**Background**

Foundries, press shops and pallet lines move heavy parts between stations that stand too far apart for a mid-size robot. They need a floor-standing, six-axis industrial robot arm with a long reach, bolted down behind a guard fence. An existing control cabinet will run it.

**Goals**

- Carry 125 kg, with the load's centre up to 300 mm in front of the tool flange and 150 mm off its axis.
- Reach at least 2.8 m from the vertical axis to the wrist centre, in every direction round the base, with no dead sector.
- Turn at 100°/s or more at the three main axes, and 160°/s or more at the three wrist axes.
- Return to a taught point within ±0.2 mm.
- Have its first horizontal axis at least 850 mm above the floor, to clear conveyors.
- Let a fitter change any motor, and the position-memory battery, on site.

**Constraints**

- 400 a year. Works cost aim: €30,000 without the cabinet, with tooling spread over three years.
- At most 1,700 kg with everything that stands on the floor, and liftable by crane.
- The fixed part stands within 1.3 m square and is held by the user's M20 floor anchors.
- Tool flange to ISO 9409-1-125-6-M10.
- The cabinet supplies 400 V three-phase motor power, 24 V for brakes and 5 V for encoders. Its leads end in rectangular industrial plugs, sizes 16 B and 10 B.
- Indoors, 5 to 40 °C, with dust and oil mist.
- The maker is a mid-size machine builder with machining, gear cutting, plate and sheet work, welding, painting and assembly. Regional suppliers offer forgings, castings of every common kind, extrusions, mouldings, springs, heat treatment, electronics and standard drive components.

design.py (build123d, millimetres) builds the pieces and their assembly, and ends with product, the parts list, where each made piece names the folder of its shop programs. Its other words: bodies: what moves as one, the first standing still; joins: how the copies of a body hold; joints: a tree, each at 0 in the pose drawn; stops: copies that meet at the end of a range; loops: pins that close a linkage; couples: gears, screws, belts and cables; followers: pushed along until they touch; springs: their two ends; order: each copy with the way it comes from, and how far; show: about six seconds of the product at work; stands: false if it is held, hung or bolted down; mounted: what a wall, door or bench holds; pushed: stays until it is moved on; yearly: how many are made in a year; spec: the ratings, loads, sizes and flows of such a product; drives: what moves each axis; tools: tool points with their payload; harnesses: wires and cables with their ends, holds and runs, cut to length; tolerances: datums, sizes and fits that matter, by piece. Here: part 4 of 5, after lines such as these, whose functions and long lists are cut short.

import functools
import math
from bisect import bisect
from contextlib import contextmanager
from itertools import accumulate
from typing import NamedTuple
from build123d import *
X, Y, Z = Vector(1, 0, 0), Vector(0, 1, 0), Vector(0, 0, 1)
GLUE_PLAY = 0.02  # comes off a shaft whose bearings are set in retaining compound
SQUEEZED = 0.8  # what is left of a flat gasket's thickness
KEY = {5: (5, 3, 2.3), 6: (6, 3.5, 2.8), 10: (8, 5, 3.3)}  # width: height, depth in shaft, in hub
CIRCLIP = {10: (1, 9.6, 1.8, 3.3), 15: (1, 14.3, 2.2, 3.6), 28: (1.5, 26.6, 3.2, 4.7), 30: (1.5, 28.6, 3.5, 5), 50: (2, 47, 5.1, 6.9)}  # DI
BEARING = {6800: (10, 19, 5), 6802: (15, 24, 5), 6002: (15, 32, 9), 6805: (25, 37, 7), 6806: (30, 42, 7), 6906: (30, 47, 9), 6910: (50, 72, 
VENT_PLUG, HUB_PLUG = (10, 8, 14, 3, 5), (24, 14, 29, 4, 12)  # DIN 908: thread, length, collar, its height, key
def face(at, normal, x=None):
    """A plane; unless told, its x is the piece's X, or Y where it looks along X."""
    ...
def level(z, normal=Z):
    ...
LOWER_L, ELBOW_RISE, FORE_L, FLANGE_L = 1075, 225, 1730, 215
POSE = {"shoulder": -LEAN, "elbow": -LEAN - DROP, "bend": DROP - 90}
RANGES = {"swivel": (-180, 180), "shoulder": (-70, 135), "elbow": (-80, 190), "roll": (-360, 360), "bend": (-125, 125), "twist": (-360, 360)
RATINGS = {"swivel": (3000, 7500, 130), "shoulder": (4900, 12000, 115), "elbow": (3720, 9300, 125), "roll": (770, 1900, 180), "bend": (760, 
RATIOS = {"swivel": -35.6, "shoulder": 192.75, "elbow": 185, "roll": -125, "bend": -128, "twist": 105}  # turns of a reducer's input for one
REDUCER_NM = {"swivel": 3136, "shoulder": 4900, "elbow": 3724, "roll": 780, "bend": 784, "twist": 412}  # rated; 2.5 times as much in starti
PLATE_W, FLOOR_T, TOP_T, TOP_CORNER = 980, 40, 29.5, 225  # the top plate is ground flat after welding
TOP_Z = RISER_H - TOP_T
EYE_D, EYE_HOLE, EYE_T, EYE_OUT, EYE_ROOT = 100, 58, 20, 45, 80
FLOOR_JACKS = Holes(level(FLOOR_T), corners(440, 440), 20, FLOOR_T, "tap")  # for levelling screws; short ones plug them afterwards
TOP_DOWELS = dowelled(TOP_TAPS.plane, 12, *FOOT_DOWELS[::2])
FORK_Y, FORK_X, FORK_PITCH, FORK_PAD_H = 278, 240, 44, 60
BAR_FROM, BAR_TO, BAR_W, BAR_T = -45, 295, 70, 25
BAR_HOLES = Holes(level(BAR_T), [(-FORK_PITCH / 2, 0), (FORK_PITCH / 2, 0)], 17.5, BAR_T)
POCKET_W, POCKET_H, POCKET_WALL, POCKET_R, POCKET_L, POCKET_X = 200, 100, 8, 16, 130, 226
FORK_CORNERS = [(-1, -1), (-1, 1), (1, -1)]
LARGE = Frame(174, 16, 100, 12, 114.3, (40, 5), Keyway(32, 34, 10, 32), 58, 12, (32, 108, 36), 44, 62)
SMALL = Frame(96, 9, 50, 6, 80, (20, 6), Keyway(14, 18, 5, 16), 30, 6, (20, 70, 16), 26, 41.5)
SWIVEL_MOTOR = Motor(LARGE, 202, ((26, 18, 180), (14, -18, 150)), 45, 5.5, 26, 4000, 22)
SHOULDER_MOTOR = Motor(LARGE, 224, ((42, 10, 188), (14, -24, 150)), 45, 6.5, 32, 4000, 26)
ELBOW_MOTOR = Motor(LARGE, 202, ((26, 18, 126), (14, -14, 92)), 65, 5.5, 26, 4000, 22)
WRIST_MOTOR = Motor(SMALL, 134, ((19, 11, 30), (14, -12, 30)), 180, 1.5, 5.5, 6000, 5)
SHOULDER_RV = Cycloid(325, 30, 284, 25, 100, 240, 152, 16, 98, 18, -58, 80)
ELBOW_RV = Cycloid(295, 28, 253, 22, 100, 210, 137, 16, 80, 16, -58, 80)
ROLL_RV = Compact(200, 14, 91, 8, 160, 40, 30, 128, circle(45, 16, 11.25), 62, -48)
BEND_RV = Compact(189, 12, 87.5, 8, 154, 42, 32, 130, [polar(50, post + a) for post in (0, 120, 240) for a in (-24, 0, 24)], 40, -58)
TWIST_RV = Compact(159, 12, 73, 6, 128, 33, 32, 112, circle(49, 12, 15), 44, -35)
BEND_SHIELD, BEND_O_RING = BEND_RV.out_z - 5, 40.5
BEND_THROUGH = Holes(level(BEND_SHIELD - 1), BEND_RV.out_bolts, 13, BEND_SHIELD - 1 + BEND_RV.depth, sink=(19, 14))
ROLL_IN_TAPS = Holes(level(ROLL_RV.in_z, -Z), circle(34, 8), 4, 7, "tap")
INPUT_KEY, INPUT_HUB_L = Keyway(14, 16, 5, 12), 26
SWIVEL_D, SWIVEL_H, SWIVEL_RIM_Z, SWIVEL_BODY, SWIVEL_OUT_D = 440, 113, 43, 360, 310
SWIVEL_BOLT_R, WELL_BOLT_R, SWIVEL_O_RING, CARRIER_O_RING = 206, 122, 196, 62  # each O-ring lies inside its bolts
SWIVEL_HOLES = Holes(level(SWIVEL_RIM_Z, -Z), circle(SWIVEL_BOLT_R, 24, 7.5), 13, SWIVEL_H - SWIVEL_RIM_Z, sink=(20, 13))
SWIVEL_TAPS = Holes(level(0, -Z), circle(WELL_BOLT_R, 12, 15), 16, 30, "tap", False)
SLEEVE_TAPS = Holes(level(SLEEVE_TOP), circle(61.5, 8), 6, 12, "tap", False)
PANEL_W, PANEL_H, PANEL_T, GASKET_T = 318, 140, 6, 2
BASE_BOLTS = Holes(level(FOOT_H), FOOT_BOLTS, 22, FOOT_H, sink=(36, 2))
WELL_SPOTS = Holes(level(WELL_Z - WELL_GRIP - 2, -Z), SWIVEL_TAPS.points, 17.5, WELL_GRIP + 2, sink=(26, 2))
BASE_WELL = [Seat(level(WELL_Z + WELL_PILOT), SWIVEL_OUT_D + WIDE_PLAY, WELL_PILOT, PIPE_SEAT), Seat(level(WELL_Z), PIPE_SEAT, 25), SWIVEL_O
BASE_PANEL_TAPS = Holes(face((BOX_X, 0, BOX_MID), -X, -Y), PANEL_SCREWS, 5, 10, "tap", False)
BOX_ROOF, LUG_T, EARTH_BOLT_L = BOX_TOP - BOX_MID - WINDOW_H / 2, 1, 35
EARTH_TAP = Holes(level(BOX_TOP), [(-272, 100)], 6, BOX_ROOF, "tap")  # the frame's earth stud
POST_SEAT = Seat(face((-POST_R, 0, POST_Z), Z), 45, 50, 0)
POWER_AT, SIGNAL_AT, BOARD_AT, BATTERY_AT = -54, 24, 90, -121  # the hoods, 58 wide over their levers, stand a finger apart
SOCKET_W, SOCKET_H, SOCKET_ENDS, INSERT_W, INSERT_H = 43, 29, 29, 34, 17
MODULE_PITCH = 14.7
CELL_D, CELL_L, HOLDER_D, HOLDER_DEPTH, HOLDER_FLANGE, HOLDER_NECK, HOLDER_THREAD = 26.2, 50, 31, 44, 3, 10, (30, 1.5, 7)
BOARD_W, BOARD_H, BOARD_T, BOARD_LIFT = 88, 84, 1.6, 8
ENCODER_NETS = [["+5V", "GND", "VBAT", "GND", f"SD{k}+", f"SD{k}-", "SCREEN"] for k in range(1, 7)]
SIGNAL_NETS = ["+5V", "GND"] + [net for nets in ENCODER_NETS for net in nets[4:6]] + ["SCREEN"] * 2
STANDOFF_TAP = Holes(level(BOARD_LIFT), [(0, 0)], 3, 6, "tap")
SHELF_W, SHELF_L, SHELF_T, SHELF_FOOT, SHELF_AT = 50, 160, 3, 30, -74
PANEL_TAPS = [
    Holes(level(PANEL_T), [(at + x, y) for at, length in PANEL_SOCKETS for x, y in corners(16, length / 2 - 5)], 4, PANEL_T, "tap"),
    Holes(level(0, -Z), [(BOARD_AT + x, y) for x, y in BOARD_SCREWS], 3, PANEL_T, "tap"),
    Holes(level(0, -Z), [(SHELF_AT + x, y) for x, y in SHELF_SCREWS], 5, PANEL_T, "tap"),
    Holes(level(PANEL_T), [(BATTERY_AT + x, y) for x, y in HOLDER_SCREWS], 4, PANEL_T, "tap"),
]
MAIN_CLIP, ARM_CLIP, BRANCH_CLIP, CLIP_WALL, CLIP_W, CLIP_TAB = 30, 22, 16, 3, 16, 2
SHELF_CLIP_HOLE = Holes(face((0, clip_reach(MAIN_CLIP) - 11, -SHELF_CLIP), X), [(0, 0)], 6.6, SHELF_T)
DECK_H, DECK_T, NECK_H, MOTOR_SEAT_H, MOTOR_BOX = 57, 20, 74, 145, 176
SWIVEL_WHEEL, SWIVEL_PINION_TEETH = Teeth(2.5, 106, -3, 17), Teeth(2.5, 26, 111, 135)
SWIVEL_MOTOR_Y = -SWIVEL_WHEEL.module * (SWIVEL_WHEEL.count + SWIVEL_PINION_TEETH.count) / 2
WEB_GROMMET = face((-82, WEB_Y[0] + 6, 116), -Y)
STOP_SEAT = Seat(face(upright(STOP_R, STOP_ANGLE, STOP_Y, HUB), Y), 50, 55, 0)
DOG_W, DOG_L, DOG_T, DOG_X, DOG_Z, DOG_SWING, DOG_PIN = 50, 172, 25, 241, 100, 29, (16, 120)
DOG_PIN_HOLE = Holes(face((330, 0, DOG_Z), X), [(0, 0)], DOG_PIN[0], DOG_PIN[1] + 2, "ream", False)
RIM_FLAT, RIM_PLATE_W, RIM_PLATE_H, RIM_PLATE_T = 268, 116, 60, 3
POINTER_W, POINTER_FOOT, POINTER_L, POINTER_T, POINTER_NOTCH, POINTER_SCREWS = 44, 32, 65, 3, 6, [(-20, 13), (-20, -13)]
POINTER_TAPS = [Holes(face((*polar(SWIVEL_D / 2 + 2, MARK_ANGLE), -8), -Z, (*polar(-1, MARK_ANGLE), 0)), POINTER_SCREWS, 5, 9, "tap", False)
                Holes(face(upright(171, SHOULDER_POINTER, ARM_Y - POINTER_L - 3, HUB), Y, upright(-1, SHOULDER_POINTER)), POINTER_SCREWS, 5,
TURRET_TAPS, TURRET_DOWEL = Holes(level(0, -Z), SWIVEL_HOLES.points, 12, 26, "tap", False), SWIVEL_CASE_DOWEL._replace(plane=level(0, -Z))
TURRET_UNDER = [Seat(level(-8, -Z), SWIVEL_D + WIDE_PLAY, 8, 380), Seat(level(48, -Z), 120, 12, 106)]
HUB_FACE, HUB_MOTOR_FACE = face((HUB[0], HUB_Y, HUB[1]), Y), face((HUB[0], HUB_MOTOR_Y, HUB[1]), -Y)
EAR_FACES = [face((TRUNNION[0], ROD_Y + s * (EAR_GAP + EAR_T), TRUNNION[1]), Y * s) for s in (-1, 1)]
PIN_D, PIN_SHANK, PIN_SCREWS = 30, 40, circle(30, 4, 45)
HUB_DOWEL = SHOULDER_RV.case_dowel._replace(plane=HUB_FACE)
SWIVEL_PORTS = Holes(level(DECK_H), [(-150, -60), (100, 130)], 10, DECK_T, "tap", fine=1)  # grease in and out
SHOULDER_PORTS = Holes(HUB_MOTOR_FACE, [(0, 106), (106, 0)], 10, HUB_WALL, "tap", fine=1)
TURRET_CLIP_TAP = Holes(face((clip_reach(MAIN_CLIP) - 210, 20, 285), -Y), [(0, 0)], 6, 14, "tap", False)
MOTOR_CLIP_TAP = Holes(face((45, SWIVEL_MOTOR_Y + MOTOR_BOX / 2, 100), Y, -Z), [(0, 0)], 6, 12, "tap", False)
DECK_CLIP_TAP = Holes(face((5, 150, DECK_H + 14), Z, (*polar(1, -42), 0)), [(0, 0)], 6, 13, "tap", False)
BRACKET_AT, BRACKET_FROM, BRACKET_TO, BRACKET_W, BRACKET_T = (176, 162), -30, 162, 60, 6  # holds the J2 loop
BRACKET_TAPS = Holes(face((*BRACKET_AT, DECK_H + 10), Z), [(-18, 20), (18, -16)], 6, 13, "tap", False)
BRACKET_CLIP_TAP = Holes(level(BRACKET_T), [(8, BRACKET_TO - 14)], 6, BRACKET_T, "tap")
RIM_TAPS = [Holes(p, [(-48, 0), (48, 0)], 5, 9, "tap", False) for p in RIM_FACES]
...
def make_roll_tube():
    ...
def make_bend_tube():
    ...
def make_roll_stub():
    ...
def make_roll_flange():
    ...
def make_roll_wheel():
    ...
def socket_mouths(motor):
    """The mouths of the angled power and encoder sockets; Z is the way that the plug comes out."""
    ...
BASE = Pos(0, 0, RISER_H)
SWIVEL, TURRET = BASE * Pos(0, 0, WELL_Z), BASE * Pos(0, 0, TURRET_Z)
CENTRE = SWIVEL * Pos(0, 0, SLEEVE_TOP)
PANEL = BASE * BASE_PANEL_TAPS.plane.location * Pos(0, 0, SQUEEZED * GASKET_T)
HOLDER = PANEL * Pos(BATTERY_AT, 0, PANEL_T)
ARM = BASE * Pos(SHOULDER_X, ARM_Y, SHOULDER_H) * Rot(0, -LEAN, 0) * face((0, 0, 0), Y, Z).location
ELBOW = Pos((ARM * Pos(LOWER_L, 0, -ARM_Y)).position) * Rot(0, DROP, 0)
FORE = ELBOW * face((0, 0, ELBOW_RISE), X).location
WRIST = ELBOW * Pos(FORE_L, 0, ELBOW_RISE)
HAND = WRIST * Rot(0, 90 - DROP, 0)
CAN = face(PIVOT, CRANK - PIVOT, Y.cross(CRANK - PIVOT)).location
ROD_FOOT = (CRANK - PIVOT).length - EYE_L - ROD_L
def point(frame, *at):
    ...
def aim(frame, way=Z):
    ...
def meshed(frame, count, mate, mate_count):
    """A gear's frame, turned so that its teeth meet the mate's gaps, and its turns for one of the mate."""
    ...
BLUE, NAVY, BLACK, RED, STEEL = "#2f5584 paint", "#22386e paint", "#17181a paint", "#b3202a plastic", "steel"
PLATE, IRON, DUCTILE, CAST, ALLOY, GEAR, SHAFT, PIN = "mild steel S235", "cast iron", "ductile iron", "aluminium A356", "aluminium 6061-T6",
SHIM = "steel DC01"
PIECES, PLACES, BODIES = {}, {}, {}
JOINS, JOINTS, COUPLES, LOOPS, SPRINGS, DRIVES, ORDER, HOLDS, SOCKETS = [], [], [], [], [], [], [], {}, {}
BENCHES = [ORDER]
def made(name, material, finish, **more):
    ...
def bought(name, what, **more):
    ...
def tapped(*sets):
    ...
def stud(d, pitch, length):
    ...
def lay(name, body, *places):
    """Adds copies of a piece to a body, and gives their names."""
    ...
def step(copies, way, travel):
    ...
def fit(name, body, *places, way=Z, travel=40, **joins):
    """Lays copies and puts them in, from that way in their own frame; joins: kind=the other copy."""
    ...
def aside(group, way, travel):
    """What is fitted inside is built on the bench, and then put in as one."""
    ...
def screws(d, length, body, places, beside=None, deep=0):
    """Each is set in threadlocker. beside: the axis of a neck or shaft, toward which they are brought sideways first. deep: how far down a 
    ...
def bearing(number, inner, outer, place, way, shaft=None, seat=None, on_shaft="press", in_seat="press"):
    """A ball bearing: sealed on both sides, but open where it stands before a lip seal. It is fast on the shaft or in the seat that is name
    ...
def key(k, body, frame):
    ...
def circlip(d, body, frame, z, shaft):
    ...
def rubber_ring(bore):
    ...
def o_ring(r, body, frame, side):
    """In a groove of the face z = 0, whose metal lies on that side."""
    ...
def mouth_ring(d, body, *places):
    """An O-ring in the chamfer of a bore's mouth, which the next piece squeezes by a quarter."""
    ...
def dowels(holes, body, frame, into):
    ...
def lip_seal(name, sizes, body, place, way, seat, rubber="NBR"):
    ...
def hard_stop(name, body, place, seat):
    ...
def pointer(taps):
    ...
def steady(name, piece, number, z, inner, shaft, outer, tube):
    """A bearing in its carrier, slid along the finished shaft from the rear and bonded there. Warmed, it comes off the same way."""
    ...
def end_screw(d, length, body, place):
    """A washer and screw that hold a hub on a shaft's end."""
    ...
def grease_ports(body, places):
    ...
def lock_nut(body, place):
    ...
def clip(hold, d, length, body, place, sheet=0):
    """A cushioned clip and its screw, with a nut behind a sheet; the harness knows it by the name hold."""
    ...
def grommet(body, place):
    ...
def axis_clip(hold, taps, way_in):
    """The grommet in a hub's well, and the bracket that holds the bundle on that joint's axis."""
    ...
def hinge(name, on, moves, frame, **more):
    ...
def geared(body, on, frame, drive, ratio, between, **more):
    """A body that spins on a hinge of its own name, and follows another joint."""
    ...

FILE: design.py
def unit(what, *parts):
    """The parts (name, body, place, grams, finish, tapped holes ...) of one bought unit, put in one step."""
    copies = [lay(bought(name, what, finish=finish, grams=grams, **({"threads": tapped(*taps)} if taps else {})), body, place)[0] for name, body, place, grams, finish, *taps in parts]
    step(copies, aim(parts[0][2]), 260)
    return copies


def servo(axis, name, motor, on, frame, shaft):
    """A motor with its key and O-ring; shaft is the frame of its rotor."""
    rotor, tail, g = f"{axis} rotor", frame * Pos(0, 0, -motor.length), motor.kg * 10
    copies = unit(f"AC servo motor 400 V, {motor.torque} N m at standstill, {motor.kw} kW at 3000 rpm, top speed {motor.rpm} rpm, with 24 V brake and absolute encoder",
                  (f"{name} motor case", on, frame, round(28 * g), BLACK), (f"{name} stator", on, frame, round(38 * g), "copper"), (f"{name} rotor", rotor, shaft, round(21 * g), STEEL, motor.frame.tap),
                  (f"{name} brake", on, tail, round(11 * g), STEEL), (f"{name} encoder", on, tail, round(g), "black plastic"), (f"{name} motor cap", on, tail, round(g), RED))
    o_ring(motor.frame.o_ring, on, frame, -1)
    key(motor.frame.key, rotor, shaft)
    rated, peak, speed = RATINGS[axis]
    DRIVES.append({"joint": axis, "by": copies[1:3], "rated": rated, "peak": peak, "speed": speed, "brake": True, **{"bend": {"with": "roll"}, "twist": {"with": "bend"}}.get(axis, {})})
    SOCKETS[axis] = [{"on": copies[0], "at": point(frame * mouth.location), "out": aim(frame * mouth.location)} for mouth in socket_mouths(motor)]


def axis(name, on, moves, frame):
    (low, high), posed = RANGES[name], POSE.get(name, 0)
    hinge(name, on, moves, frame, range=[low - posed, high - posed], **({"after": {other: 0 for other in RANGES if other != name}} if name in ("bend", "twist") else {}))


def cycloid(name, rv, on, housing, seat, x, motor_frame, grams):
    """A reducer bolted to its seat; its carrier belongs to the lower arm, at x."""
    joint, ratio = name.lower(), RATIOS[name.lower()]
    dowels(rv.case_dowel._replace(plane=level(0)), on, seat, housing)
    with aside(f"{joint} reducer", aim(seat), 120):
        case, carrier, gear = unit(f"cycloidal reducer {rv.d} mm, {abs(ratio)} to 1, rated {REDUCER_NM[joint]} N m, with main bearings and lip seal", (f"{name} reducer case", on, seat, grams[0], BLACK),
                                   (f"{name} reducer carrier", "lower arm", ARM * Pos(x, 0, -rv.out_z), grams[1], STEEL, rv.taps), (f"{name} input gear", f"{joint} rotor", motor_frame * Pos(0, 0, -rv.motor_z), grams[2], STEEL))
        dowels(rv.out_dowel, "lower arm", ARM * Pos(x, 0, -rv.out_z), carrier)
        o_ring(rv.o_ring, on, seat, 1)
        o_ring(CARRIER_O_RING, "lower arm", ARM * Pos(x, 0, 0), -1)
    screws(12, 50, on, rv.holes.places(seat))
    geared(f"{joint} rotor", on, motor_frame, joint, ratio, [gear, carrier], unit=True)


def arm_bolts(name, holes):
    fit(made(f"{name} bolt ring", "wear steel 450 HB", "blackened steel"), "lower arm", ARM * holes.plane.location, travel=70)
    screws(12, 50, "lower arm", holes.places(ARM, BOLT_RING_T))


def axis_motor(name, motor, rv, on, frame, plug):
    """The motor goes into the input gear, and a bolt through the arm's hub draws the two together."""
    joint = name.lower()
    with aside(f"{joint} motor", aim(frame, -Z), 90):
        servo(joint, name, motor, on, frame, frame)
    screws(12, 30, on, LARGE.holes.places(frame))
    screws(12, 100, f"{joint} rotor", [frame * Pos(0, 0, rv.gear_top - rv.motor_z)])
    fit(bought("Hub plug", "screw plug DIN 908 M24x1.5 with captive seal", material="steel", finish="zinc steel", threads=stud(24, 1.5, HUB_PLUG[1])), "lower arm", plug)


def fit_riser():
    floor = fit(made("Floor plate", PLATE, NAVY), "base", Location())
    drum = fit(made("Drum", PLATE, NAVY), "base", Pos(0, 0, FLOOR_T) * Rot(0, 0, 90), weld=floor)
    top = fit(made("Top plate", PLATE, NAVY), "base", Pos(0, 0, TOP_Z), weld=drum)
    for k in range(4):
        fit(made("Lifting eye", PLATE, "#5b4636 paint"), "base", Rot(0, 0, 90 * k) * Pos(PLATE_W / 2 + EYE_OUT, 0, (FLOOR_T - EYE_T) / 2), way=X, weld=floor)
    screws(20, 40, "base", FLOOR_JACKS.places(Location()))
    dowels(TOP_DOWELS, "base", Pos(0, 0, TOP_Z), top)


def fit_turret():
    """The reducer is bolted into the turret from below, all round."""
    turret = fit(made("Turret", DUCTILE, BLUE), "turret", TURRET)
    lip_seal("Pipe seal", PIPE_SEAL, "turret", TURRET * TURRET_UNDER[1].plane.offset(-PIPE_SEAL[2]).location, Z, turret)
    dowels(TURRET_DOWEL, "turret", TURRET, turret)
    with aside("swivel reducer", aim(SWIVEL, -Z), 80):
        case, _, sleeve = unit(f"hollow cycloidal reducer {SWIVEL_D} mm, {-RATIOS['swivel']} to 1, rated {REDUCER_NM['swivel']} N m, with main bearings and lip seal", ("Swivel reducer case", "turret", SWIVEL, 36000, BLACK),
                               ("Swivel reducer carrier", "base", SWIVEL, 41000, STEEL, SWIVEL_TAPS), ("Swivel input sleeve", "centre gear", SWIVEL, 3000, STEEL, SLEEVE_TAPS))
        o_ring(CARRIER_O_RING, "base", SWIVEL, 1)
        o_ring(SWIVEL_O_RING, "turret", TURRET, -1)
        fit(made("Centre gear", GEAR, STEEL), "centre gear", CENTRE, travel=80)
        screws(6, 16, "centre gear", CENTRE_GEAR.holes[0].places(CENTRE))
    screws(12, 80, "turret", SWIVEL_HOLES.places(SWIVEL))
    geared("centre gear", "turret", TURRET, "swivel", RATIOS["swivel"], [sleeve, case], unit=True)
    pointer(POINTER_TAPS[0])
    pivot = TURRET * face((DOG_X, 0, DOG_Z), X, -Z).location
    fit(made("Swivel dog", SHAFT, BLUE), "dog", pivot * Pos(0, 0, -DOG_T / 2), way=X, travel=150)
    fit(bought("Dog pin", "ISO2338 {}x{}".format(*DOG_PIN)), "turret", *DOG_PIN_HOLE.places(TURRET, -1 - DOG_PIN[1]), travel=110, press=turret)
    hinge("dog", "turret", "dog", pivot, range=[-DOG_SWING, DOG_SWING], holds_by="load")


def fit_base():
    axis("swivel", "base", "turret", TURRET * Pos(0, 0, -50))
    with aside("base", aim(BASE), 60):
        base = fit(made("Base", IRON, BLUE), "base", BASE)
        fit(made("Cable pipe", SHAFT, STEEL), "base", SWIVEL, press=base)
        hard_stop("Stop", "base", BASE * POST_SEAT.plane.location, base)
        dowels(BASE_WELL[2], "base", BASE, base)
        fit(bought("Earth bolt", f"ISO4017 M6x{EARTH_BOLT_L}", finish="zinc steel"), "base", *EARTH_TAP.places(BASE))
        lock_nut("base", EARTH_TAP.places(BASE, -BOX_ROOF - LUG_T)[0])  # clamps the earth lead's ring on bare metal
        with aside("turret", aim(TURRET), 220):
            fit_turret()
        screws(16, 60, "base", WELL_SPOTS.places(BASE))
    screws(20, 60, "base", BASE_BOLTS.places(BASE), beside=BASE)
    for k, (x, y) in enumerate(FORK_CORNERS):
        place = BASE * Pos(x * FORK_X, y * FORK_Y, FORK_PAD_H) * Rot(0, 0, 90 - 90 * x)
        with aside(f"fork bracket {k + 1}", aim(place), 40):
            bar = fit(made("Fork bar", SHAFT, "#26262a paint"), "base", place)
            fit(made("Fork pocket", PLATE, "#26262a paint"), "base", place * Pos(POCKET_X, 0, BAR_T + POCKET_H / 2) * Rot(90, 0, 0), way=Y, weld=bar)
        screws(16, 50, "base", BAR_HOLES.places(place))


def fit_harness():
    """The harness is made up on the connector plate and threaded up the pipe. Then the plate is screwed on, and the clips are closed one by one."""
    grommet("turret", TURRET * WEB_GROMMET.location)
    fit(made("Plate gasket", "rubber NBR", "black rubber"), "base", BASE * BASE_PANEL_TAPS.plane.location)
    with aside("connector plate", aim(PANEL), 200):
        fit(made("Connector plate", PLATE, BLUE), "base", PANEL)
        for name, at, poles in (("Power", POWER_AT, "16 B with gasket, 500 V, three modules of 4 x 40 A, one of 12 x 10 A, and earth"), ("Signal", SIGNAL_AT, "10 B with gasket, three modules of 12 x 10 A")):
            place = PANEL * Pos(at, 0, PANEL_T)
            unit(f"heavy-duty panel socket size {poles}", (f"{name} socket", "base", place, 110, "grey paint"), (f"{name} insert", "base", place, 70, "grey plastic"))
        screws(4, 10, "base", PANEL_TAPS[0].places(PANEL, 4))
        fit(bought("Standoff", "male-female hexagon standoff M3 x 8 + 6", material="brass", finish="brass", threads=stud(3, 0.5, 6) + tapped(STANDOFF_TAP)), "base", *PANEL_TAPS[1].places(PANEL))
        fit(made("Encoder board", "FR4", "green plastic"), "base", PANEL * face((BOARD_AT, 0, -BOARD_LIFT), -Z).location)
        screws(3, 6, "base", PANEL_TAPS[1].places(PANEL, BOARD_LIFT + BOARD_T))
        shelf = PANEL * Pos(SHELF_AT, 0, 0)
        fit(made("Cable shelf", PLATE, "zinc steel"), "base", shelf, way=-Z)
        screws(5, 8, "base", PANEL_TAPS[2].places(PANEL, SHELF_T))
        clip("shelf", MAIN_CLIP, 14, "base", SHELF_CLIP_HOLE.places(shelf)[0], SHELF_T)
        fit(bought("Battery holder", "sealed panel holder for one C cell, with solder tags", material="PA6", finish="black plastic", grams=22, threads=[{**stud(*HOLDER_THREAD)[0], "from": [0, 0, HOLDER_NECK], "to": [0, 0, HOLDER_FLANGE]}]), "base", HOLDER, travel=60)
        screws(4, 8, "base", PANEL_TAPS[3].places(PANEL, HOLDER_FLANGE))
    screws(5, 16, "base", BASE_PANEL_TAPS.places(BASE, SQUEEZED * GASKET_T + PANEL_T))
    mouth = HOLDER * Pos(0, 0, HOLDER_NECK)
    fit(bought("Battery", "primary lithium cell ER26500, size C, 3.6 V", finish="blue plastic", grams=52), "base", mouth, travel=60)
    fit(bought("Battery cap", "screw cap of the cell holder, with its contact and seal", material="PA6", finish="black plastic", grams=6, threads=[{**stud(*HOLDER_THREAD)[0], "male": False}]), "base", mouth)
    clip("turret", MAIN_CLIP, 12, "turret", TURRET_CLIP_TAP.places(TURRET)[0])
    clip("motor box", BRANCH_CLIP, 12, "turret", MOTOR_CLIP_TAP.places(TURRET)[0])
    clip("deck", ARM_CLIP, 12, "turret", DECK_CLIP_TAP.places(TURRET)[0])
    bracket = TURRET * BRACKET_TAPS.plane.location
    fit(made("Loop bracket", PLATE, BLUE), "turret", bracket)
    screws(6, 16, "turret", BRACKET_TAPS.places(TURRET, BRACKET_T))
    clip("loop", ARM_CLIP, 8, "turret", BRACKET_CLIP_TAP.places(bracket)[0])

def fit_swivel():
    grease_ports("turret", SWIVEL_PORTS.places(TURRET))
    motor = TURRET * face((0, SWIVEL_MOTOR_Y, MOTOR_SEAT_H), -Z, -X).location
    shaft, ratio = meshed(motor, SWIVEL_PINION_TEETH.count, CENTRE, SWIVEL_WHEEL.count)
    with aside("swivel motor", aim(motor, -Z), 160):
        servo("swivel", "Swivel", SWIVEL_MOTOR, "turret", motor, shaft)
        pinion = fit(made("Swivel pinion", GEAR, STEEL), "swivel rotor", shaft, travel=70)
        end_screw(12, 25, "swivel rotor", shaft * Pos(0, 0, LARGE.shaft_l + 2))
    screws(12, 35, "turret", LARGE.holes.places(motor))
    geared("swivel rotor", "turret", motor, "centre gear", ratio, [pinion, "Centre gear-1"])
    for taps in RIM_TAPS:
        fit(made("Rim plate", PLATE, BLACK), "turret", TURRET * taps.plane.location)
        screws(5, 10, "turret", taps.places(TURRET, RIM_PLATE_T))


def fit_shoulder():
    axis("shoulder", "turret", "lower arm", ARM * Pos(0, 0, -60))
    motor = TURRET * face(HUB_MOTOR_FACE.origin, Y, -Z).location
    cycloid("Shoulder", SHOULDER_RV, "turret", "Turret-1", TURRET * HUB_FACE.location, 0, motor, (19000, 37000, 1200))
    hard_stop("Shoulder stop", "turret", TURRET * STOP_SEAT.plane.location, "Turret-1")
    pointer(POINTER_TAPS[1])
    with aside("lower arm", aim(ARM), 60):
        arm = fit(made("Lower arm", DUCTILE, BLUE), "lower arm", ARM)
        for plane in CORE_FACES:
            fit(bought("Core plug", f"rubber blanking plug for a {CORE_HOLE} mm hole", material="rubber NBR", finish="black rubber"), "lower arm", ARM * plane.offset(-2).location, travel=20, press=arm)
    arm_bolts("Shoulder", ARM_BOLTS[0])
    grease_ports("turret", SHOULDER_PORTS.places(TURRET))
    axis_motor("Shoulder", SHOULDER_MOTOR, SHOULDER_RV, "turret", motor, ARM_PLUGS.places(ARM)[0])
    axis_clip("shoulder axis", AXIS_TAPS[0], ARM_GROMMETS[0])
    for hold, tap in zip(("arm foot", "arm head"), ARM_CLIP_TAPS):
        clip(hold, ARM_CLIP, 12, "lower arm", tap.places(ARM)[0])
    SOCKETS["bond"] = screws(6, 12, "lower arm", BOND_TAP.places(ARM, LUG_T))  # clamps the bond's ring on bare metal


def fit_balancer():
    bush, side_bush = (bought(name, f"plain bearing of bronze with graphite plugs, {PIN_D} x {BUSH_D} x {length}", material="bronze", finish="bronze") for name, length in (("Bush", BUSH_L), ("Trunnion bush", SIDE_BUSH_L)))
    foot = CAN * Pos(0, 0, ROD_FOOT)
    head = foot * face((0, 0, ROD_L + EYE_L), Y, Z).location
    with aside("balancer", aim(CAN, -Z), 700):
        can = fit(made("Balancer can", CAST, "#35659c paint"), "balancer", CAN)
        for side in CAN_SIDES:
            fit(side_bush, "balancer", CAN * side.plane.location, press=can)
        with aside("balancer rod", aim(CAN), 500):
            fit(made("Balancer rod", "hardened shaft steel", STEEL), "rod", foot)
            fit(made("Spring plate", PIN, STEEL), "rod", foot, way=-Z)
            screws(20, 50, "rod", ROD_TAPS[1].places(foot, PISTON_T))
        lid = CAN * Pos(0, 0, CAN_FRONT)
        for name, coil in COILS.items():
            copy = fit(made(name, "spring steel", "blackened steel"), "balancer", foot * Pos(0, 0, coil.seat), travel=560)
            SPRINGS.append({"copy": copy, "from": ["balancer", point(lid, 0, 0, coil.head)], "to": ["rod", point(foot, 0, 0, coil.seat)]})
        with aside("balancer lid", aim(CAN), 140):
            guide = fit(made("Balancer lid", ALLOY, "#35659c paint"), "balancer", lid)
            for z in (CAN_LID_T - BUSH_L, CAN_LID_T):
                fit(bush, "balancer", lid * Pos(0, 0, z), travel=70, press=guide)
        screws(6, 20, "balancer", CAN_LID.holes[0].places(lid))
        fit(bought("Stud", f"ROD M20x{STUD_L}"), "rod", foot * Pos(0, 0, ROD_L + STUD_L / 2))
        eye = fit(made("Rod eye", PIN, "blackened steel"), "rod", head, way=X)
        race, _ = unit("spherical plain bearing GE 30 UK-2RS, {} x {} x {}, PTFE lined".format(PIN_D, BALL_SEAT, BALL_WIDTHS[0]), ("Eye bearing outer", "rod", head, 75, STEEL), ("Eye bearing inner", "lower arm", head, 80, STEEL))
        JOINS.append([race, eye, "press"])
    for ear in EAR_FACES:
        fit(made("Trunnion pin", PIN, BLUE), "turret", TURRET * ear.location, travel=180)
        screws(6, 20, "turret", TRUNNION_PIN.holes[0].places(TURRET * ear.location))
    fit(made("Crank pin", PIN, "blackened steel"), "lower arm", ARM * CRANK_FACE.location, travel=90)
    screws(12, 110, "lower arm", [ARM * CRANK_FACE.location * Pos(0, 0, 39)])
    # The crank pin leads these two: the can swings through 33 degrees, and the rod runs 300 mm.
    hinge("trunnions", "turret", "balancer", CAN * ALONG_Y.location, range=[-30, 30])
    JOINTS.append({"name": "stroke", "type": "slide", "on": "balancer", "moves": "rod", "at": point(lid, 0, 0, CAN_LID_T - BUSH_L), "axis": aim(CAN), "range": [-49, 254]})
    LOOPS.append({"between": ["rod", "lower arm"], "at": point(head), "axis": aim(head)})


def fit_elbow():
    axis("elbow", "lower arm", "forearm", ARM * Pos(LOWER_L, 0, -50) * Rot(180, 0, 0))
    motor = ELBOW * face(ELBOW_MOTOR_FACE.origin, Y, -Z).location
    with aside("elbow", aim(ARM, -Z), 40):
        housing = fit(made("Elbow housing", DUCTILE, BLUE), "forearm", ELBOW)
        hard_stop("Elbow stop", "forearm", ELBOW * ELBOW_STOP.plane.location, housing)
        dowels(ROOT_DOWEL, "forearm", ELBOW, housing)
        cycloid("Elbow", ELBOW_RV, "forearm", housing, ELBOW * ELBOW_FACE.location, LOWER_L, motor, (15000, 27800, 1200))
        grease_ports("forearm", ELBOW_PORTS.places(ELBOW))
        grease_ports("forearm", GEARBOX_PORTS.places(ELBOW))
        fit(made("Elbow pointer", PLATE, BLUE), "forearm", ELBOW * BLADE_TAPS.plane.location)
        screws(5, 10, "forearm", BLADE_TAPS.places(ELBOW, POINTER_T))
        strap = ELBOW * STRAP_TAPS.plane.location
        fit(made("Cable strap", PLATE, BLUE), "forearm", strap)
        screws(6, 16, "forearm", STRAP_TAPS.places(ELBOW, STRAP_T))
    arm_bolts("Elbow", ARM_BOLTS[1])
    axis_motor("Elbow", ELBOW_MOTOR, ELBOW_RV, "forearm", motor, ARM_PLUGS.places(ARM)[1])
    axis_clip("elbow axis", AXIS_TAPS[1], ARM_GROMMETS[1])
    for hold, tap in zip(("elbow", "strap", "motors"), STRAP_CLIP_TAPS):
        clip(hold, ARM_CLIP, 8, "forearm", tap.places(strap)[0])
    clip("elbow face", BRANCH_CLIP, 12, "forearm", ELBOW_CLIP_TAP.places(ELBOW)[0])


def compact_name(joint, rv):
    return f"{'hollow ' * (joint == 'roll')}cycloidal reducer {rv.d} mm, {abs(RATIOS[joint])} to 1, rated {REDUCER_NM[joint]} N m, with main bearings and lip seal"


def along(z):
    return FORE * Pos(0, 0, z)


def fit_forearm():
    seat, centre = along(ROLL_SEAT), along(FORE_L)
    axis("roll", "forearm", "wrist", seat * Pos(0, 0, 8))
    mouth_ring(BOX_BORE, "forearm", along(BOX_FRONT))
    with aside("forearm", aim(FORE), 140):
        tube = fit(made("Forearm", CAST, BLUE), "forearm", FORE)
        grip = lay(rubber_ring(CREEP_RING), "forearm", FORE * CREEP_GROOVE.plane.offset(-CREEP_GROOVE.depth / 2).location)
        BENCHES[-1].append({"put": grip, "in_place": "opened"})  # folded into its groove
        with aside("roll drive", aim(FORE), 1300):
            _, carrier, sleeve = unit(compact_name("roll", ROLL_RV), ("Roll reducer case", "forearm", seat, 7600, BLACK), ("Roll reducer carrier", "wrist", seat, 2500, STEEL, ROLL_RV.taps),
                                      ("Roll input sleeve", "roll shaft", seat, 800, STEEL, ROLL_IN_TAPS))
            o_ring(ROLL_RV.o_ring, "forearm", seat, 1)
            with aside("roll shaft", aim(FORE, -Z), 20):
                outer = fit(made("Roll tube", SHAFT, STEEL), "roll shaft", FORE)
                outer_stub = fit(made("Roll stub", SHAFT, STEEL), "roll shaft", FORE, way=-Z, weld=outer)
                fit(made("Roll flange", SHAFT, STEEL), "roll shaft", FORE, weld=outer)
                track = bought("Wear ring", "inner ring IR {} x {} x {}, hardened to 60 HRC and ground free of lead".format(*WEAR_RING), material="bearing steel 100Cr6", finish=STEEL)
                fit(track, "roll shaft", along(WEAR_RING_Z), way=-Z, travel=70, press=outer_stub)
            screws(4, 12, "roll shaft", ROLL_IN_TAPS.places(seat, 6), beside=FORE)
        screws(8, 30, "forearm", ROLL_RV.holes.places(seat))
        lip_seal("Root seal", ROOT_SEAL, "forearm", FORE * FORE_REAR[0].plane.offset(-FORE_REAR[0].depth).location, Z, tube, "FKM")
        JOINS.append([grip[0], bearing(6911, "roll shaft", "forearm", along(BOX_FRONT - 6), -Z, outer_stub)[1], "press"])
        key(ROLL_KEY, "roll shaft", FORE)
        fit(made("Roll wheel", GEAR, STEEL), "roll shaft", FORE, way=-Z)
        circlip(50, "roll shaft", FORE, ROLL_TEETH.z0, outer_stub)
        with aside("bend shaft", aim(FORE), 1340):
            middle = fit(made("Bend tube", SHAFT, STEEL), "bend shaft", FORE)
            middle_stub = fit(made("Bend stub", SHAFT, STEEL), "bend shaft", FORE, way=-Z, weld=middle)
            fit(made("Bend coupling", GEAR, STEEL), "bend shaft", centre, weld=middle)
            steady("Bend steady", BEND_STEADY, 6806, BEND_STEADY_AT, "bend shaft", middle, "roll shaft", outer)
            circlip(30, "bend shaft", FORE, BEND_STUB.grooves[1].z + CIRCLIP[30][0], middle_stub)
        bearing(6806, "bend shaft", "roll shaft", along(202), -Z, middle_stub, None, "glue")
        key(BEND_KEY, "bend shaft", FORE)
        fit(made("Bend wheel", GEAR, STEEL), "bend wheel", FORE, way=-Z)
        circlip(28, "bend shaft", FORE, BEND_TEETH.z0, middle_stub)
        with aside("twist shaft", aim(FORE), 1420):
            bar = fit(made("Twist bar", GEAR, STEEL), "twist shaft", FORE)
            fit(made("Twist coupling", GEAR, STEEL), "twist shaft", centre, weld=bar)
            for z in TWIST_STEADIES_AT:
                steady("Twist steady", TWIST_STEADY, 6802, z, "twist shaft", bar, "bend shaft", middle)
        bearing(6802, "twist shaft", "bend shaft", along(175), -Z, bar, middle_stub, "glue")
        key(TWIST_KEY, "twist shaft", FORE)
        fit(made("Twist wheel", GEAR, STEEL), "twist wheel", FORE, way=-Z, travel=50)
        for tap, r in zip(SET_TAPS, (TWIST_KEY.floor + KEY[TWIST_KEY.width][0], (TWIST_BAR[0] - GLUE_PLAY) / 2)):
            top = face(tap.plane.z_dir * (r + SET_SCREW[1]) + Z * SET_Z, tap.plane.z_dir)
            fit(bought("Set screw", "ISO4026 M{}x{}".format(*SET_SCREW), finish="blackened steel"), "twist wheel", FORE * top.location, travel=10)
        bearing(6802, "twist shaft", "forearm", along(TWIST_BAR[2]), -Z, bar, None, "glue")
        adapter = seat * Pos(0, 0, ROLL_RV.out_z)
        with aside("roll adapter", aim(adapter), 80):
            dowels(ROLL_ADAPTER.holes[2], "wrist", adapter, fit(made("Roll adapter", PIN, BLACK), "wrist", adapter))
        screws(8, 25, "wrist", ROLL_ADAPTER.holes[0].places(adapter))
    screws(8, 30, "forearm", FORE_BOLTS.places(FORE))
    geared("roll shaft", "forearm", along(BOX_FRONT), "roll", RATIOS["roll"], [sleeve, carrier], unit=True)
    hinge("bend wheel", "forearm", "bend wheel", along(BEND_KEY.z))
    hinge("twist wheel", "forearm", "twist wheel", along(TWIST_TEETH.z0 + 8))


def fit_wrist_motors():
    """They come after the wrist, so that the long shafts turn freely while its splines find their teeth."""
    for name, pad, sockets in zip(("Roll", "Bend", "Twist"), CLUSTER, (Y, -Z, Y)):
        joint, motor = name.lower(), ELBOW * face(pad.origin, X, sockets).location
        shaft, ratio = meshed(motor, SHAFT_PINION, FORE, SHAFT_WHEEL)
        with aside(f"{joint} motor", aim(motor, -Z), 130):
            servo(joint, "Wrist", WRIST_MOTOR, "forearm", motor, shaft)
            if name == "Twist":
                pinion = fit(made("Twist pinion", GEAR, STEEL), "twist rotor", shaft)
            else:
                with aside(f"{joint} pinion", aim(shaft), 40):
                    pinion = fit(made(f"{name} pinion", GEAR, STEEL), f"{joint} rotor", shaft)
                    bearing(6805, f"{joint} rotor", "forearm", motor * Pos(0, 0, PINION_SEATS[0].plane.origin.Z - BOX_REAR), Z, pinion)
            end_screw(6, 16, f"{joint} rotor", shaft * Pos(0, 0, PINION_WASHER_Z))
        screws(6, 20, "forearm", SMALL.holes.places(motor), deep=WRIST_MOTOR.length + SMALL.cap[0] + SMALL.cap[2])
        geared(f"{joint} rotor", "forearm", motor, "roll shaft" if name == "Roll" else f"{joint} wheel", ratio, [pinion, f"{name} wheel-1"])


def wrist_reducer(name, rv, on, case, carrier, mitre, shoulder):
    """A reducer with its O-ring and the mitre that drives it. case and carrier: body, place and grams. Both cases are in the wrist body."""
    joint, spins, seat = name.lower(), f"{name.lower()} input", case[1]
    gear = mitre * level(rv.in_z - shoulder, -Z).location
    with aside(f"{joint} reducer", aim(seat), 110):
        copies = unit(compact_name(joint, rv), (f"{name} reducer case", *case, BLACK), (f"{name} reducer carrier", *carrier, STEEL, *[rv.taps] * (carrier[0] != on)), (f"{name} input gear", spins, gear, 400, STEEL))
        o_ring(rv.o_ring, case[0], seat, 1)
        if carrier[0] == on:
            o_ring(BEND_O_RING, on, carrier[1] * Pos(0, 0, -rv.depth), 1)
        with aside(spins, aim(mitre), 40):
            fit(made(f"{name} input", GEAR, STEEL), spins, mitre)
            key(INPUT_KEY._replace(z=-shoulder - INPUT_KEY.z), spins, mitre)
        end_screw(5, 12, spins, gear * Pos(0, 0, rv.in_z + INPUT_HUB_L))
    geared(spins, on, gear * Pos(0, 0, -18) * Rot(180, 0, 0), joint, -RATIOS[joint], [copies[2], copies[carrier[0] != on]], unit=True)


def side_shaft(on, spins, frame, travel):
    """A mitre shaft goes into its sleeve with its front bearing; the spacer and the other bearing follow from the far side."""
    with aside(spins, aim(frame), travel):
        shaft = fit(made("Cross shaft", GEAR, STEEL), spins, frame)
        bearing(6002, spins, on, frame * Pos(0, 0, -SHOULDER - BEARING[6002][2]), -Z, shaft)
    fit(made("Bearing spacer", PIN, STEEL), spins, frame, way=-Z, travel=60)
    bearing(6002, spins, on, frame * Pos(0, 0, -SIDE_Y), -Z, shaft)
    return shaft


def fit_wrist():
    centre, near, far, front = along(FORE_L), face((0, BEND_SEAT, 0), -Y).location, face((0, 0, 0), -Y).location, HAND * face((TWIST_SEAT, 0, 0), X).location
    bend_in, bend_ratio = meshed(WRIST * ALONG_Y.location, LARGE_MITRE.count, centre, LARGE_MITRE.count)
    cross, cross_ratio = meshed(WRIST * far, SMALL_MITRE.count, centre, SMALL_MITRE.count)
    idler, idler_ratio = meshed(HAND * Pos(IDLER_X, 0, 0) * far, IDLER_TEETH.count, cross, CROSS_TEETH.count)
    counter, counter_ratio = meshed(HAND * Pos(COUNTER_X, 0, 0) * far, COUNTER_TEETH.count, idler, IDLER_TEETH.count)
    twist_in, twist_ratio = meshed(HAND * face((COUNTER_X, 0, 0), -X).location, SMALL_MITRE.count, counter, SMALL_MITRE.count)
    axis("bend", "wrist", "hand", WRIST * near * Pos(0, 0, 8))
    axis("twist", "hand", "flange", front * Pos(0, 0, 8))
    with aside("wrist", aim(FORE), 80):
        fit(made("Wrist housing", DUCTILE, BLUE), "wrist", WRIST)
        grease_ports("wrist", [port.places(WRIST)[0] for port in HEAD_PORTS])
        mouth_ring(WRIST_FAR[0].d, "wrist", WRIST * WRIST_FAR[0].plane.location)
        fit(made("Trunnion shim", SHIM, STEEL), "wrist", WRIST * WRIST_FAR[0].plane.location)
        trunnion = fit(made("Bend trunnion", PIN, STEEL), "wrist", WRIST * far, way=-Z)
        screws(5, 12, "wrist", BEND_TRUNNION.holes[0].places(WRIST * far))
        [body] = lay(made("Wrist body", CAST, BLUE), "hand", HAND)
        BENCHES[-1].append({"put": [body], "path": [aim(HAND, Y * (SIDE_T + 1)), aim(HAND, X * 200)]})  # the fork goes over the head, then sideways over the trunnion
        lip_seal("Side seal", SIDE_SEAL, "hand", HAND * BODY_FAR[1].plane.offset(-SIDE_SEAL[2]).location, Z, body)
        bearing(6910, "wrist", "hand", WRIST * far * Pos(0, 0, -SIDE_Y), -Z, trunnion)
        first = side_shaft("wrist", "cross shaft", cross, 220)
        mouth_ring(WRIST_BACK[1].d, "wrist", WRIST * WRIST_BACK[1].plane.location)
        fit(made("Cartridge shim", SHIM, STEEL), "wrist", WRIST * WRIST_BACK[1].plane.location, travel=70)
        with aside("cartridge", aim(FORE, -Z), 220):
            sleeve = fit(made("Cartridge", ALLOY, "aluminium"), "wrist", centre)
            ring = bearing(6906, "bend shaft", "wrist", centre * Pos(0, 0, -52), Z, seat=sleeve, in_seat="glue")
            large = fit(made("Bend mitre", GEAR, STEEL), "bend shaft", centre, travel=180, press=ring[0])
            bearing(6906, "bend shaft", "wrist", centre * Pos(0, 0, -172), -Z, large)
            circlip(30, "bend shaft", centre, -172, large)
            ring = bearing(6802, "twist shaft", "bend shaft", centre * Pos(0, 0, -SHOULDER - BEARING[6802][2]), Z, seat=large, in_seat="glue")
            small = fit(made("Twist mitre", GEAR, STEEL), "twist shaft", centre, travel=220, press=ring[0])
            bearing(6802, "twist shaft", "bend shaft", centre * Pos(0, 0, TWIST_TAIL), -Z, small)
            circlip(15, "twist shaft", centre, TWIST_TAIL, small)
        screws(5, 16, "wrist", CARTRIDGE.holes[0].places(centre))
        wrist_reducer("Bend", BEND_RV, "wrist", ("hand", HAND * near, 3100), ("wrist", WRIST * near, 5800), bend_in, LARGE_MITRE.back)
        screws(12, 70, "wrist", BEND_THROUGH.places(WRIST * near))
        screws(8, 25, "hand", BEND_RV.holes.places(HAND * near))
        cover = HAND * BODY_NEAR[0].plane.location
        mouth_ring(BODY_NEAR[0].d, "hand", cover)
        fit(made("Bend cover", ALLOY, BLUE), "hand", cover)
        screws(4, 10, "hand", BEND_COVER.holes[0].places(cover))
        fit(made("Sleeve shim", SHIM, STEEL), "hand", HAND * BODY_FAR[3].plane.location)
        with aside("counter sleeve", aim(counter, -Z), 80):
            fit(made("Counter sleeve", PIN, STEEL), "hand", counter, glue=body)
            second = side_shaft("hand", "counter shaft", counter, 70)
        for name, spins, frame, shaft in (("Cross gear", "cross shaft", cross, first), ("Counter gear", "counter shaft", counter, second)):
            fit(bought("Support ring", "support ring {} x {} x {}, steel, DIN 988".format(*SUPPORT_RING), material="spring steel", finish=STEEL), spins, frame * Pos(0, 0, -SIDE_Y), way=-Z)
            key(SPUR_KEY, spins, frame)
            fit(made(name, GEAR, STEEL), "cross gear" if shaft == first else spins, frame, way=-Z)
            end_screw(5, 12, spins, frame * level(-SPUR_HUB, -Z).location)
        pin = fit(made("Idler pin", PIN, STEEL), "hand", idler, way=-Z, press=body)
        with aside("idler", aim(idler, -Z), 30):
            wheel = fit(made("Idler gear", GEAR, STEEL), "idler", idler)
            bearing(6800, "hand", "idler", idler * Pos(0, 0, IDLER_TEETH.z0), -Z, seat=wheel)
            bearing(6800, "hand", "idler", idler * Pos(0, 0, IDLER_TEETH.z1 - BEARING[6800][2]), Z, seat=wheel)
        circlip(10, "hand", idler, -SPUR_END, pin)
        fit(made("Cover gasket", "rubber NBR", "black rubber"), "hand", HAND * SIDE_FACE.location)
        side = HAND * SIDE_FACE.offset(SQUEEZED * COVER_GASKET_T).location
        fit(made("Gear cover", ALLOY, BLUE), "hand", side)
        screws(4, 25, "hand", COVER_HOLES.places(side))
        grease_ports("hand", COVER_PORTS.places(side))
        grease_ports("hand", [port.places(HAND)[0] for port in NOSE_PORTS])
        mouth_ring(BODY_FRONT[0].d, "hand", HAND * BODY_FRONT[0].plane.location)
        fit(made("Nose ring", ALLOY, BLACK), "hand", front * Pos(0, 0, -RING_T))
        wrist_reducer("Twist", TWIST_RV, "hand", ("hand", front, 4000), ("flange", front, 1900), twist_in, SHOULDER)
        screws(6, 30, "hand", TWIST_RV.holes.places(front))
        flange = front * Pos(0, 0, TWIST_RV.out_z)
        fit(made("Tool flange", PIN, "blackened steel"), "flange", flange)
        screws(8, 20, "flange", TOOL_FLANGE.holes[0].places(flange))
        mouth_ring(NECK_BORE, "wrist", WRIST * WRIST_BACK[0].plane.location)
    screws(10, 35, "wrist", ROLL_ADAPTER.holes[1].places(along(ROLL_SEAT + ROLL_RV.out_z), NECK_BOLTS.depth), beside=FORE)
    geared("bend shaft", "wrist", centre * Pos(0, 0, -100), "bend input", 1 / bend_ratio, [large, "Bend input-1"])
    geared("counter shaft", "hand", counter * Pos(0, 0, -50), "twist input", 1 / twist_ratio, [second, "Twist input-1"])
    geared("idler", "hand", idler * Pos(0, 0, -83), "counter shaft", 1 / counter_ratio, [wheel, "Counter gear-1"])
    geared("cross gear", "hand", cross * Pos(0, 0, SPUR_KEY.z), "idler", 1 / idler_ratio, ["Cross gear-1", wheel])
    hinge("cross shaft", "wrist", "cross shaft", cross * Pos(0, 0, -50))
    geared("twist shaft", "wrist", centre * Pos(0, 0, -100), "cross shaft", 1 / cross_ratio, [small, first])
    for gear, shaft, frame, r, z in (("bend wheel", "bend shaft", FORE, BEND_KEY.d / 2, BEND_KEY.z), ("twist wheel", "twist shaft", FORE, TWIST_KEY.d / 2, TWIST_KEY.z), ("cross gear", "cross shaft", cross, SPUR_KEY.d / 2, SPUR_KEY.z)):
        LOOPS.append({"between": [gear, shaft], "at": point(frame, r, 0, z), "axis": aim(frame)})


def close_arm():
    for taps in LID_TAPS:
        fit(made("Arm lid", PLATE, BLUE), "lower arm", ARM * taps.plane.location)
        screws(5, 10, "lower arm", taps.places(ARM, LID_T))


for stage in (fit_riser, fit_base, fit_swivel, fit_harness, fit_shoulder, fit_balancer, fit_elbow, fit_forearm, fit_wrist, fit_wrist_motors, close_arm):
    stage()

# ================================================================ wiring
# The cabinet is left out. Through the two sockets it supplies:
#   3 x 400 V and earth from six inverters, by the power socket: J1 and J3 15 A (38 at their peak) and J2 18 A (45) on the 40 A modules, J4 to J6 4.6 A (12) each on the 10 A module;
#   24 V from six brake outputs: 1 A for J1 to J3, 0.4 A for J4 to J6, by the signal socket's third module. Its stop circuit cuts both rails, and the brakes close;
#   5 V, 0.6 A and six data pairs for the encoders, by the signal socket's other modules, the encoder board and each encoder's cable of screened pairs.
# The cabinet's breaker, inverters and fuses protect these rails. Earth reaches each motor, and with it turret and elbow, by its cable; the base and the lower arm have leads of their own.
# Each encoder's screen runs from its plug to the board, whose plated holes and brass standoffs earth it on the connector plate, and on to the cabinet's cable.
# The 3.6 V cell keeps the encoders' turn counts, through the board's resistor and diode, and is changed from outside.
# Each motor and its brake have one PUR-sheathed torsion cable. Its screen is clamped all round in the motor's plug, and joined to the earth core inside the base, where the sheath ends.
# The bundle meets J1, J2 and J3 along their axes, in arches that keep their shape and only twist.

MOTOR_LEADS = {  # module, its first contact, mm2 of motor and brake cores, the cable's diameter, plug, amps of motor and brake
    "swivel": ("swivel supply", 1, (4, 0.5), 11.9, "M23 6", (15, 1)), "shoulder": ("shoulder supply", 1, (4, 0.5), 11.9, "M40 6", (18, 1)), "elbow": ("elbow supply", 1, (4, 0.5), 11.9, "M23 6", (15, 1)),
    **{joint: ("wrist supply", 1 + 4 * k, (0.75, 0.25), 6.9, "M17 6", (4.6, 0.4)) for k, joint in enumerate(("roll", "bend", "twist"))},
}
# In the order of the plugs' 5 + PE inserts, whose third place is the leading earth contact: net, colour, and its place in the motor's or brake's module
MOTOR_CORES = (("U", "brown", 0), ("V", "black", 1), ("PE", "green-yellow", 3), ("BK+", "red", 0), ("BK-", "blue", 1), ("W", "grey", 2))
MODULES = {  # socket, place along it in module pitches, contacts, their amps and mm2
    "swivel supply": ("Power", 1.5, 4, 40, 6), "shoulder supply": ("Power", 0.5, 4, 40, 6), "elbow supply": ("Power", -0.5, 4, 40, 6), "wrist supply": ("Power", -1.5, 12, 10, 2.5),
    "brakes": ("Signal", -1, 12, 10, 2.5), "signal": ("Signal", 0.5, 24, 10, 2.5),
}


def led(frame, *points):
    return [point(frame, *p) for p in points]


def trunk(*via):
    return {"via": list(via), "cover": "braid"}


def earth_terminal(side):
    """The power socket's frame has one at each end."""
    return {"on": "Power insert-1", "by": "ferrule", "at": point(PANEL, POWER_AT + 8 * side, 36 * side, PANEL_T - INSERT_H), "out": aim(PANEL, -Z)}


ENDS = {name: {"on": f"{socket} socket-1", "drawn": f"{socket} insert-1", "by": f"heavy-duty {poles}", "keyed": "a numbered sleeve", "amps": amps, "mm2": mm2,
               "at": point(PANEL, POWER_AT if socket == "Power" else SIGNAL_AT, slot * MODULE_PITCH, PANEL_T - INSERT_H), "out": aim(PANEL, -Z)} for name, (socket, slot, poles, amps, mm2) in MODULES.items()}
ENDS["sheaths"] = {"by": "strip", "at": point(Pos(HOLDS["shelf"]["at"]), -25, 0, 0), "along": aim(PANEL)}
ENDS["earth"] = earth_terminal(1)
ENDS["bond"] = {"on": "Lower arm-1", "by": "ring M6", "at": point(BOND_TAP.places(ARM)[0]), "out": aim(ARM, X), "row": aim(ARM), "after": SOCKETS["bond"]}
WIRES, CABLES = [["PE", "earth.1", "bond.1", "4 mm2 green-yellow flex"]], []
for n, (joint, (module, contact, mm2, d, plug, amps)) in enumerate(MOTOR_LEADS.items()):
    for socket, end, by in zip(SOCKETS[joint], ("motor", "encoder"), (plug, "M12 8")):
        ENDS[f"{joint} {end}"] = {**socket, "by": by, "keyed": "its length and a numbered sleeve", **({"after": f"@{joint} motor"} if n else {})}
    ENDS[f"{joint} board"] = {"board": "Encoder board-1", "ref": f"J{n + 1}", "keyed": "a numbered sleeve"}
    cores = []
    for pin, (core, colour, place) in enumerate(MOTOR_CORES, 1):
        net, brake, number = f"J{n + 1} {core}", "BK" in core, len(MOTOR_CORES) * n + pin
        load = amps[brake] * (core != "PE")
        WIRES.append([net, f"brakes.{2 * n + 1 + place}" if brake else f"{module}.{contact + place}", f"sheaths.{number}", f"{mm2[brake]} mm2 {colour} flex 600 V", load])
        cores.append([net, str(number), str(pin), f"{colour} {mm2[brake]} mm2", load])
    CABLES.append({"kind": "4G{}+2x{} screened robot cable 600 V".format(*mm2), "d": d, "from": "sheaths", "to": f"{joint} motor", "cores": cores})
    CABLES.append({"kind": "3x2x0.14 screened robot cable", "d": 4, "from": f"{joint} board", "to": f"{joint} encoder",
                   "cores": [[net, str(k + 1), str(k + 1), colour, 0.1] for k, (net, colour) in enumerate(zip(ENCODER_NETS[n], ("red", "black", "orange", "brown", "blue", "white", "screen")))]})

RUNS = [
    *([module, 120, "sheaths"] for module in MODULES if "supply" in module),
    ["brakes", 150, "sheaths", 25, "shelf"],
    ["earth", 145, "shelf"],
    *([f"{joint} board", (95, 120)[n % 2], "board fork"] for n, joint in enumerate(MOTOR_LEADS)),
    ["board fork", 120, "shelf"],
    trunk("shelf", 1080, *led(BASE, (-70, 35, 90), (10, 4, 140), (10, 0, 230), (0, 0, 370)), *led(TURRET, (0, 0, 290), (-105, 14, 395)), "turret"),
    ["turret", 225, *led(TURRET, (-160, -22, 208)), "swivel motor"],
    ["turret", 310, *led(TURRET, (-160, -45, 180)), "swivel encoder"],
    trunk("turret", 380, *led(TURRET, (-150, -15, 155), (-30, -62, 118)), "motor box"),
    ["motor box", 255, *led(TURRET, (125, -50, 200)), "shoulder motor"],
    ["motor box", 365, *led(TURRET, (125, -45, 235), (250, -50, 274)), "shoulder encoder"],
    trunk("turret", 420, *led(TURRET, (-185, 0, 170), (-130, 5, 118), WEB_GROMMET.origin), "deck"),
    trunk("deck", 245, *led(TURRET, (100, 225, 84)), "loop"),
    trunk("loop", 580, *led(TURRET, (180, 420, 115), (238, 515, 228), (297, 440, 342)), "shoulder axis"),
    trunk("shoulder axis", 455, *led(ARM, ARM_GROMMETS[0].origin, (220, 100, 70)), "arm foot"),
    ["arm foot", 180, *led(ARM, (490, 85, 75)), "bond"],
    trunk("arm foot", 345, "arm head"),
    trunk("arm head", 425, *led(ARM, (880, 95, 63), ARM_GROMMETS[1].origin), "elbow axis"),
    trunk("elbow axis", 720, *led(ELBOW, (25, 460, 28), (125, 530, 136), (230, 440, 250)), "elbow"),
    trunk("elbow", 198, "strap", 79, "motors"),
    trunk("motors", 350, *led(ELBOW, (-45, 125, 235), (-85, 60, 165), (-108, 28, 100)), "elbow face"),
    *([hold, lengths[k], *led(ELBOW, *way), f"{joint} {end}"] for k, end in enumerate(("motor", "encoder")) for hold, joint, lengths, way in (
        ("elbow face", "elbow", (200, 225), [(-130, -10, -65)]), ("motors", "roll", (160, 165), [(-32, 102, 290)]),
        ("motors", "bend", (355, 385), [(-35, 125, 225), (-45, 80, 155), (-35, -20, 130)]), ("motors", "twist", (150, 160), [(-36, 135, 238)]))),
]
HARNESSES = [
    {"name": "Arm", "after": "Plate gasket-1", "ends": {name: end for name, end in ENDS.items() if name != "signal"}, "runs": RUNS, "wires": WIRES, "cables": CABLES,
     "holds": {**HOLDS, "board fork": {"at": point(PANEL, 30, 0, -88), "along": aim(PANEL, -X)}}},
    {"name": "Signal lead", "after": "Encoder board-1", "ends": {"signal": ENDS["signal"], "board": {"board": "Encoder board-1", "ref": "J7"}},
     "runs": [{"via": ["signal", 125, *led(PANEL, (42, 14, -55)), "board"], "cover": "twisted"}],
     "wires": [[net, f"signal.{k + 1}", f"board.{k + 1}", "AWG26 " + ("red", "black", *("blue", "white") * 6, "green", "green")[k], 0.6 if k < 2 else 0.05] for k, net in enumerate(SIGNAL_NETS)]},
    {"name": "Battery lead", "after": "Battery holder-1",
     "ends": {"cell": {"on": "Battery holder-1", "by": "solder", "at": point(HOLDER, 0, 0, -HOLDER_DEPTH), "out": aim(HOLDER, -Z)}, "board": {"board": "Encoder board-1", "ref": "J8"}},
     "runs": [{"via": ["cell", 275, *led(PANEL, (-95, 30, -55), (-60, 40, -48), (10, 42, -40), (80, 44, -34)), "board"], "cover": "twisted"}],
     "wires": [["CELL", "cell.1", "board.1", "AWG26 red", 0.01], ["GND", "cell.2", "board.2", "AWG26 black", 0.01]]},
    {"name": "Earth lead", "after": "Lock nut-1",
     "ends": {"socket": earth_terminal(-1), "stud": {"on": "Base-1", "by": "ring M6", "at": point(EARTH_TAP.places(BASE, -BOX_ROOF)[0]), "out": aim(BASE, X), "row": aim(BASE, -Z)}},
     "runs": [["socket", 195, *led(BASE, (-247, 62, 77), (-213, 88, 112), (-226, 100, 149)), "stud"]],
     "wires": [["PE", "socket.1", "stud.1", "6 mm2 green-yellow flex"]]},
]

# These pin holes are reamed in one set-up with their seats, and held to a zone of this diameter.
PIN_ZONES = {"Base": (0.1, BASE_WELL[2]), "Turret": (0.1, TURRET_DOWEL, HUB_DOWEL), "Elbow housing": (0.05, ROOT_DOWEL), "Forearm": (0.05, FORE_REAR[1])}

if __name__ == "__main__":
    assembly = Compound(children=[
        *(PLACES["Floor plate"] * make_floor_plate()),  # Floor plate
        *(PLACES["Drum"] * make_drum()),  # Drum
        *(PLACES["Top plate"] * make_top_plate()),  # Top plate
        *(PLACES["Lifting eye"] * make_lifting_eye()),  # Lifting eye
        *(PLACES["Base"] * make_base()),  # Base
        *(PLACES["Fork bar"] * make_fork_bar()),  # Fork bar
        *(PLACES["Fork pocket"] * make_fork_pocket()),  # Fork pocket
        *(PLACES["Cable pipe"] * make_cable_pipe()),  # Cable pipe
        *(PLACES["Plate gasket"] * make_plate_gasket()),  # Plate gasket
        *(PLACES["Connector plate"] * make_connector_plate()),  # Connector plate
        *(PLACES["Encoder board"] * make_encoder_board()),  # Encoder board
        *(PLACES["Cable shelf"] * make_cable_shelf()),  # Cable shelf
        *(PLACES["Centre gear"] * make_centre_gear()),  # Centre gear
        *(PLACES["Turret"] * make_turret()),  # Turret
        *(PLACES["Swivel dog"] * make_swivel_dog()),  # Swivel dog
        *(PLACES["Swivel pinion"] * make_swivel_pinion()),  # Swivel pinion
        *(PLACES["Rim plate"] * make_rim_plate()),  # Rim plate
        *(PLACES["Zero pointer"] * make_zero_pointer()),  # Zero pointer
        *(PLACES["Loop bracket"] * make_loop_bracket()),  # Loop bracket
        *(PLACES["Stop post"] * make_stop_post()),  # Stop post
        *(PLACES["Stop pad"] * make_stop_pad()),  # Stop pad
        *(PLACES["Shoulder stop post"] * make_shoulder_stop_post()),  # Shoulder stop post
        *(PLACES["Shoulder stop pad"] * make_shoulder_stop_pad()),  # Shoulder stop pad
        *(PLACES["Lower arm"] * make_lower_arm()),  # Lower arm
        *(PLACES["Shoulder bolt ring"] * make_shoulder_bolt_ring()),  # Shoulder bolt ring
        *(PLACES["Elbow bolt ring"] * make_elbow_bolt_ring()),  # Elbow bolt ring
        *(PLACES["Axis bracket"] * make_axis_bracket()),  # Axis bracket
        *(PLACES["Balancer can"] * make_balancer_can()),  # Balancer can
        *(PLACES["Balancer spring"] * make_balancer_spring()),  # Balancer spring
        *(PLACES["Middle spring"] * make_middle_spring()),  # Middle spring
        *(PLACES["Inner spring"] * make_inner_spring()),  # Inner spring
        *(PLACES["Balancer rod"] * make_balancer_rod()),  # Balancer rod
        *(PLACES["Spring plate"] * make_spring_plate()),  # Spring plate
        *(PLACES["Balancer lid"] * make_balancer_lid()),  # Balancer lid
        *(PLACES["Rod eye"] * make_rod_eye()),  # Rod eye
        *(PLACES["Trunnion pin"] * make_trunnion_pin()),  # Trunnion pin
        *(PLACES["Crank pin"] * make_crank_pin()),  # Crank pin
        *(PLACES["Elbow housing"] * make_elbow_housing()),  # Elbow housing
        *(PLACES["Elbow stop post"] * make_elbow_stop_post()),  # Elbow stop post
        *(PLACES["Elbow stop pad"] * make_elbow_stop_pad()),  # Elbow stop pad
        *(PLACES["Elbow pointer"] * make_elbow_pointer()),  # Elbow pointer
        *(PLACES["Cable strap"] * make_cable_strap()),  # Cable strap
        *(PLACES["Forearm"] * make_forearm()),  # Forearm
        *(PLACES["Roll tube"] * make_roll_tube()),  # Roll tube
        *(PLACES["Roll stub"] * make_roll_stub()),  # Roll stub
        *(PLACES["Roll flange"] * make_roll_flange()),  # Roll flange
        *(PLACES["Roll wheel"] * make_roll_wheel()),  # Roll wheel
        *(PLACES["Bend tube"] * make_bend_tube()),  # Bend tube
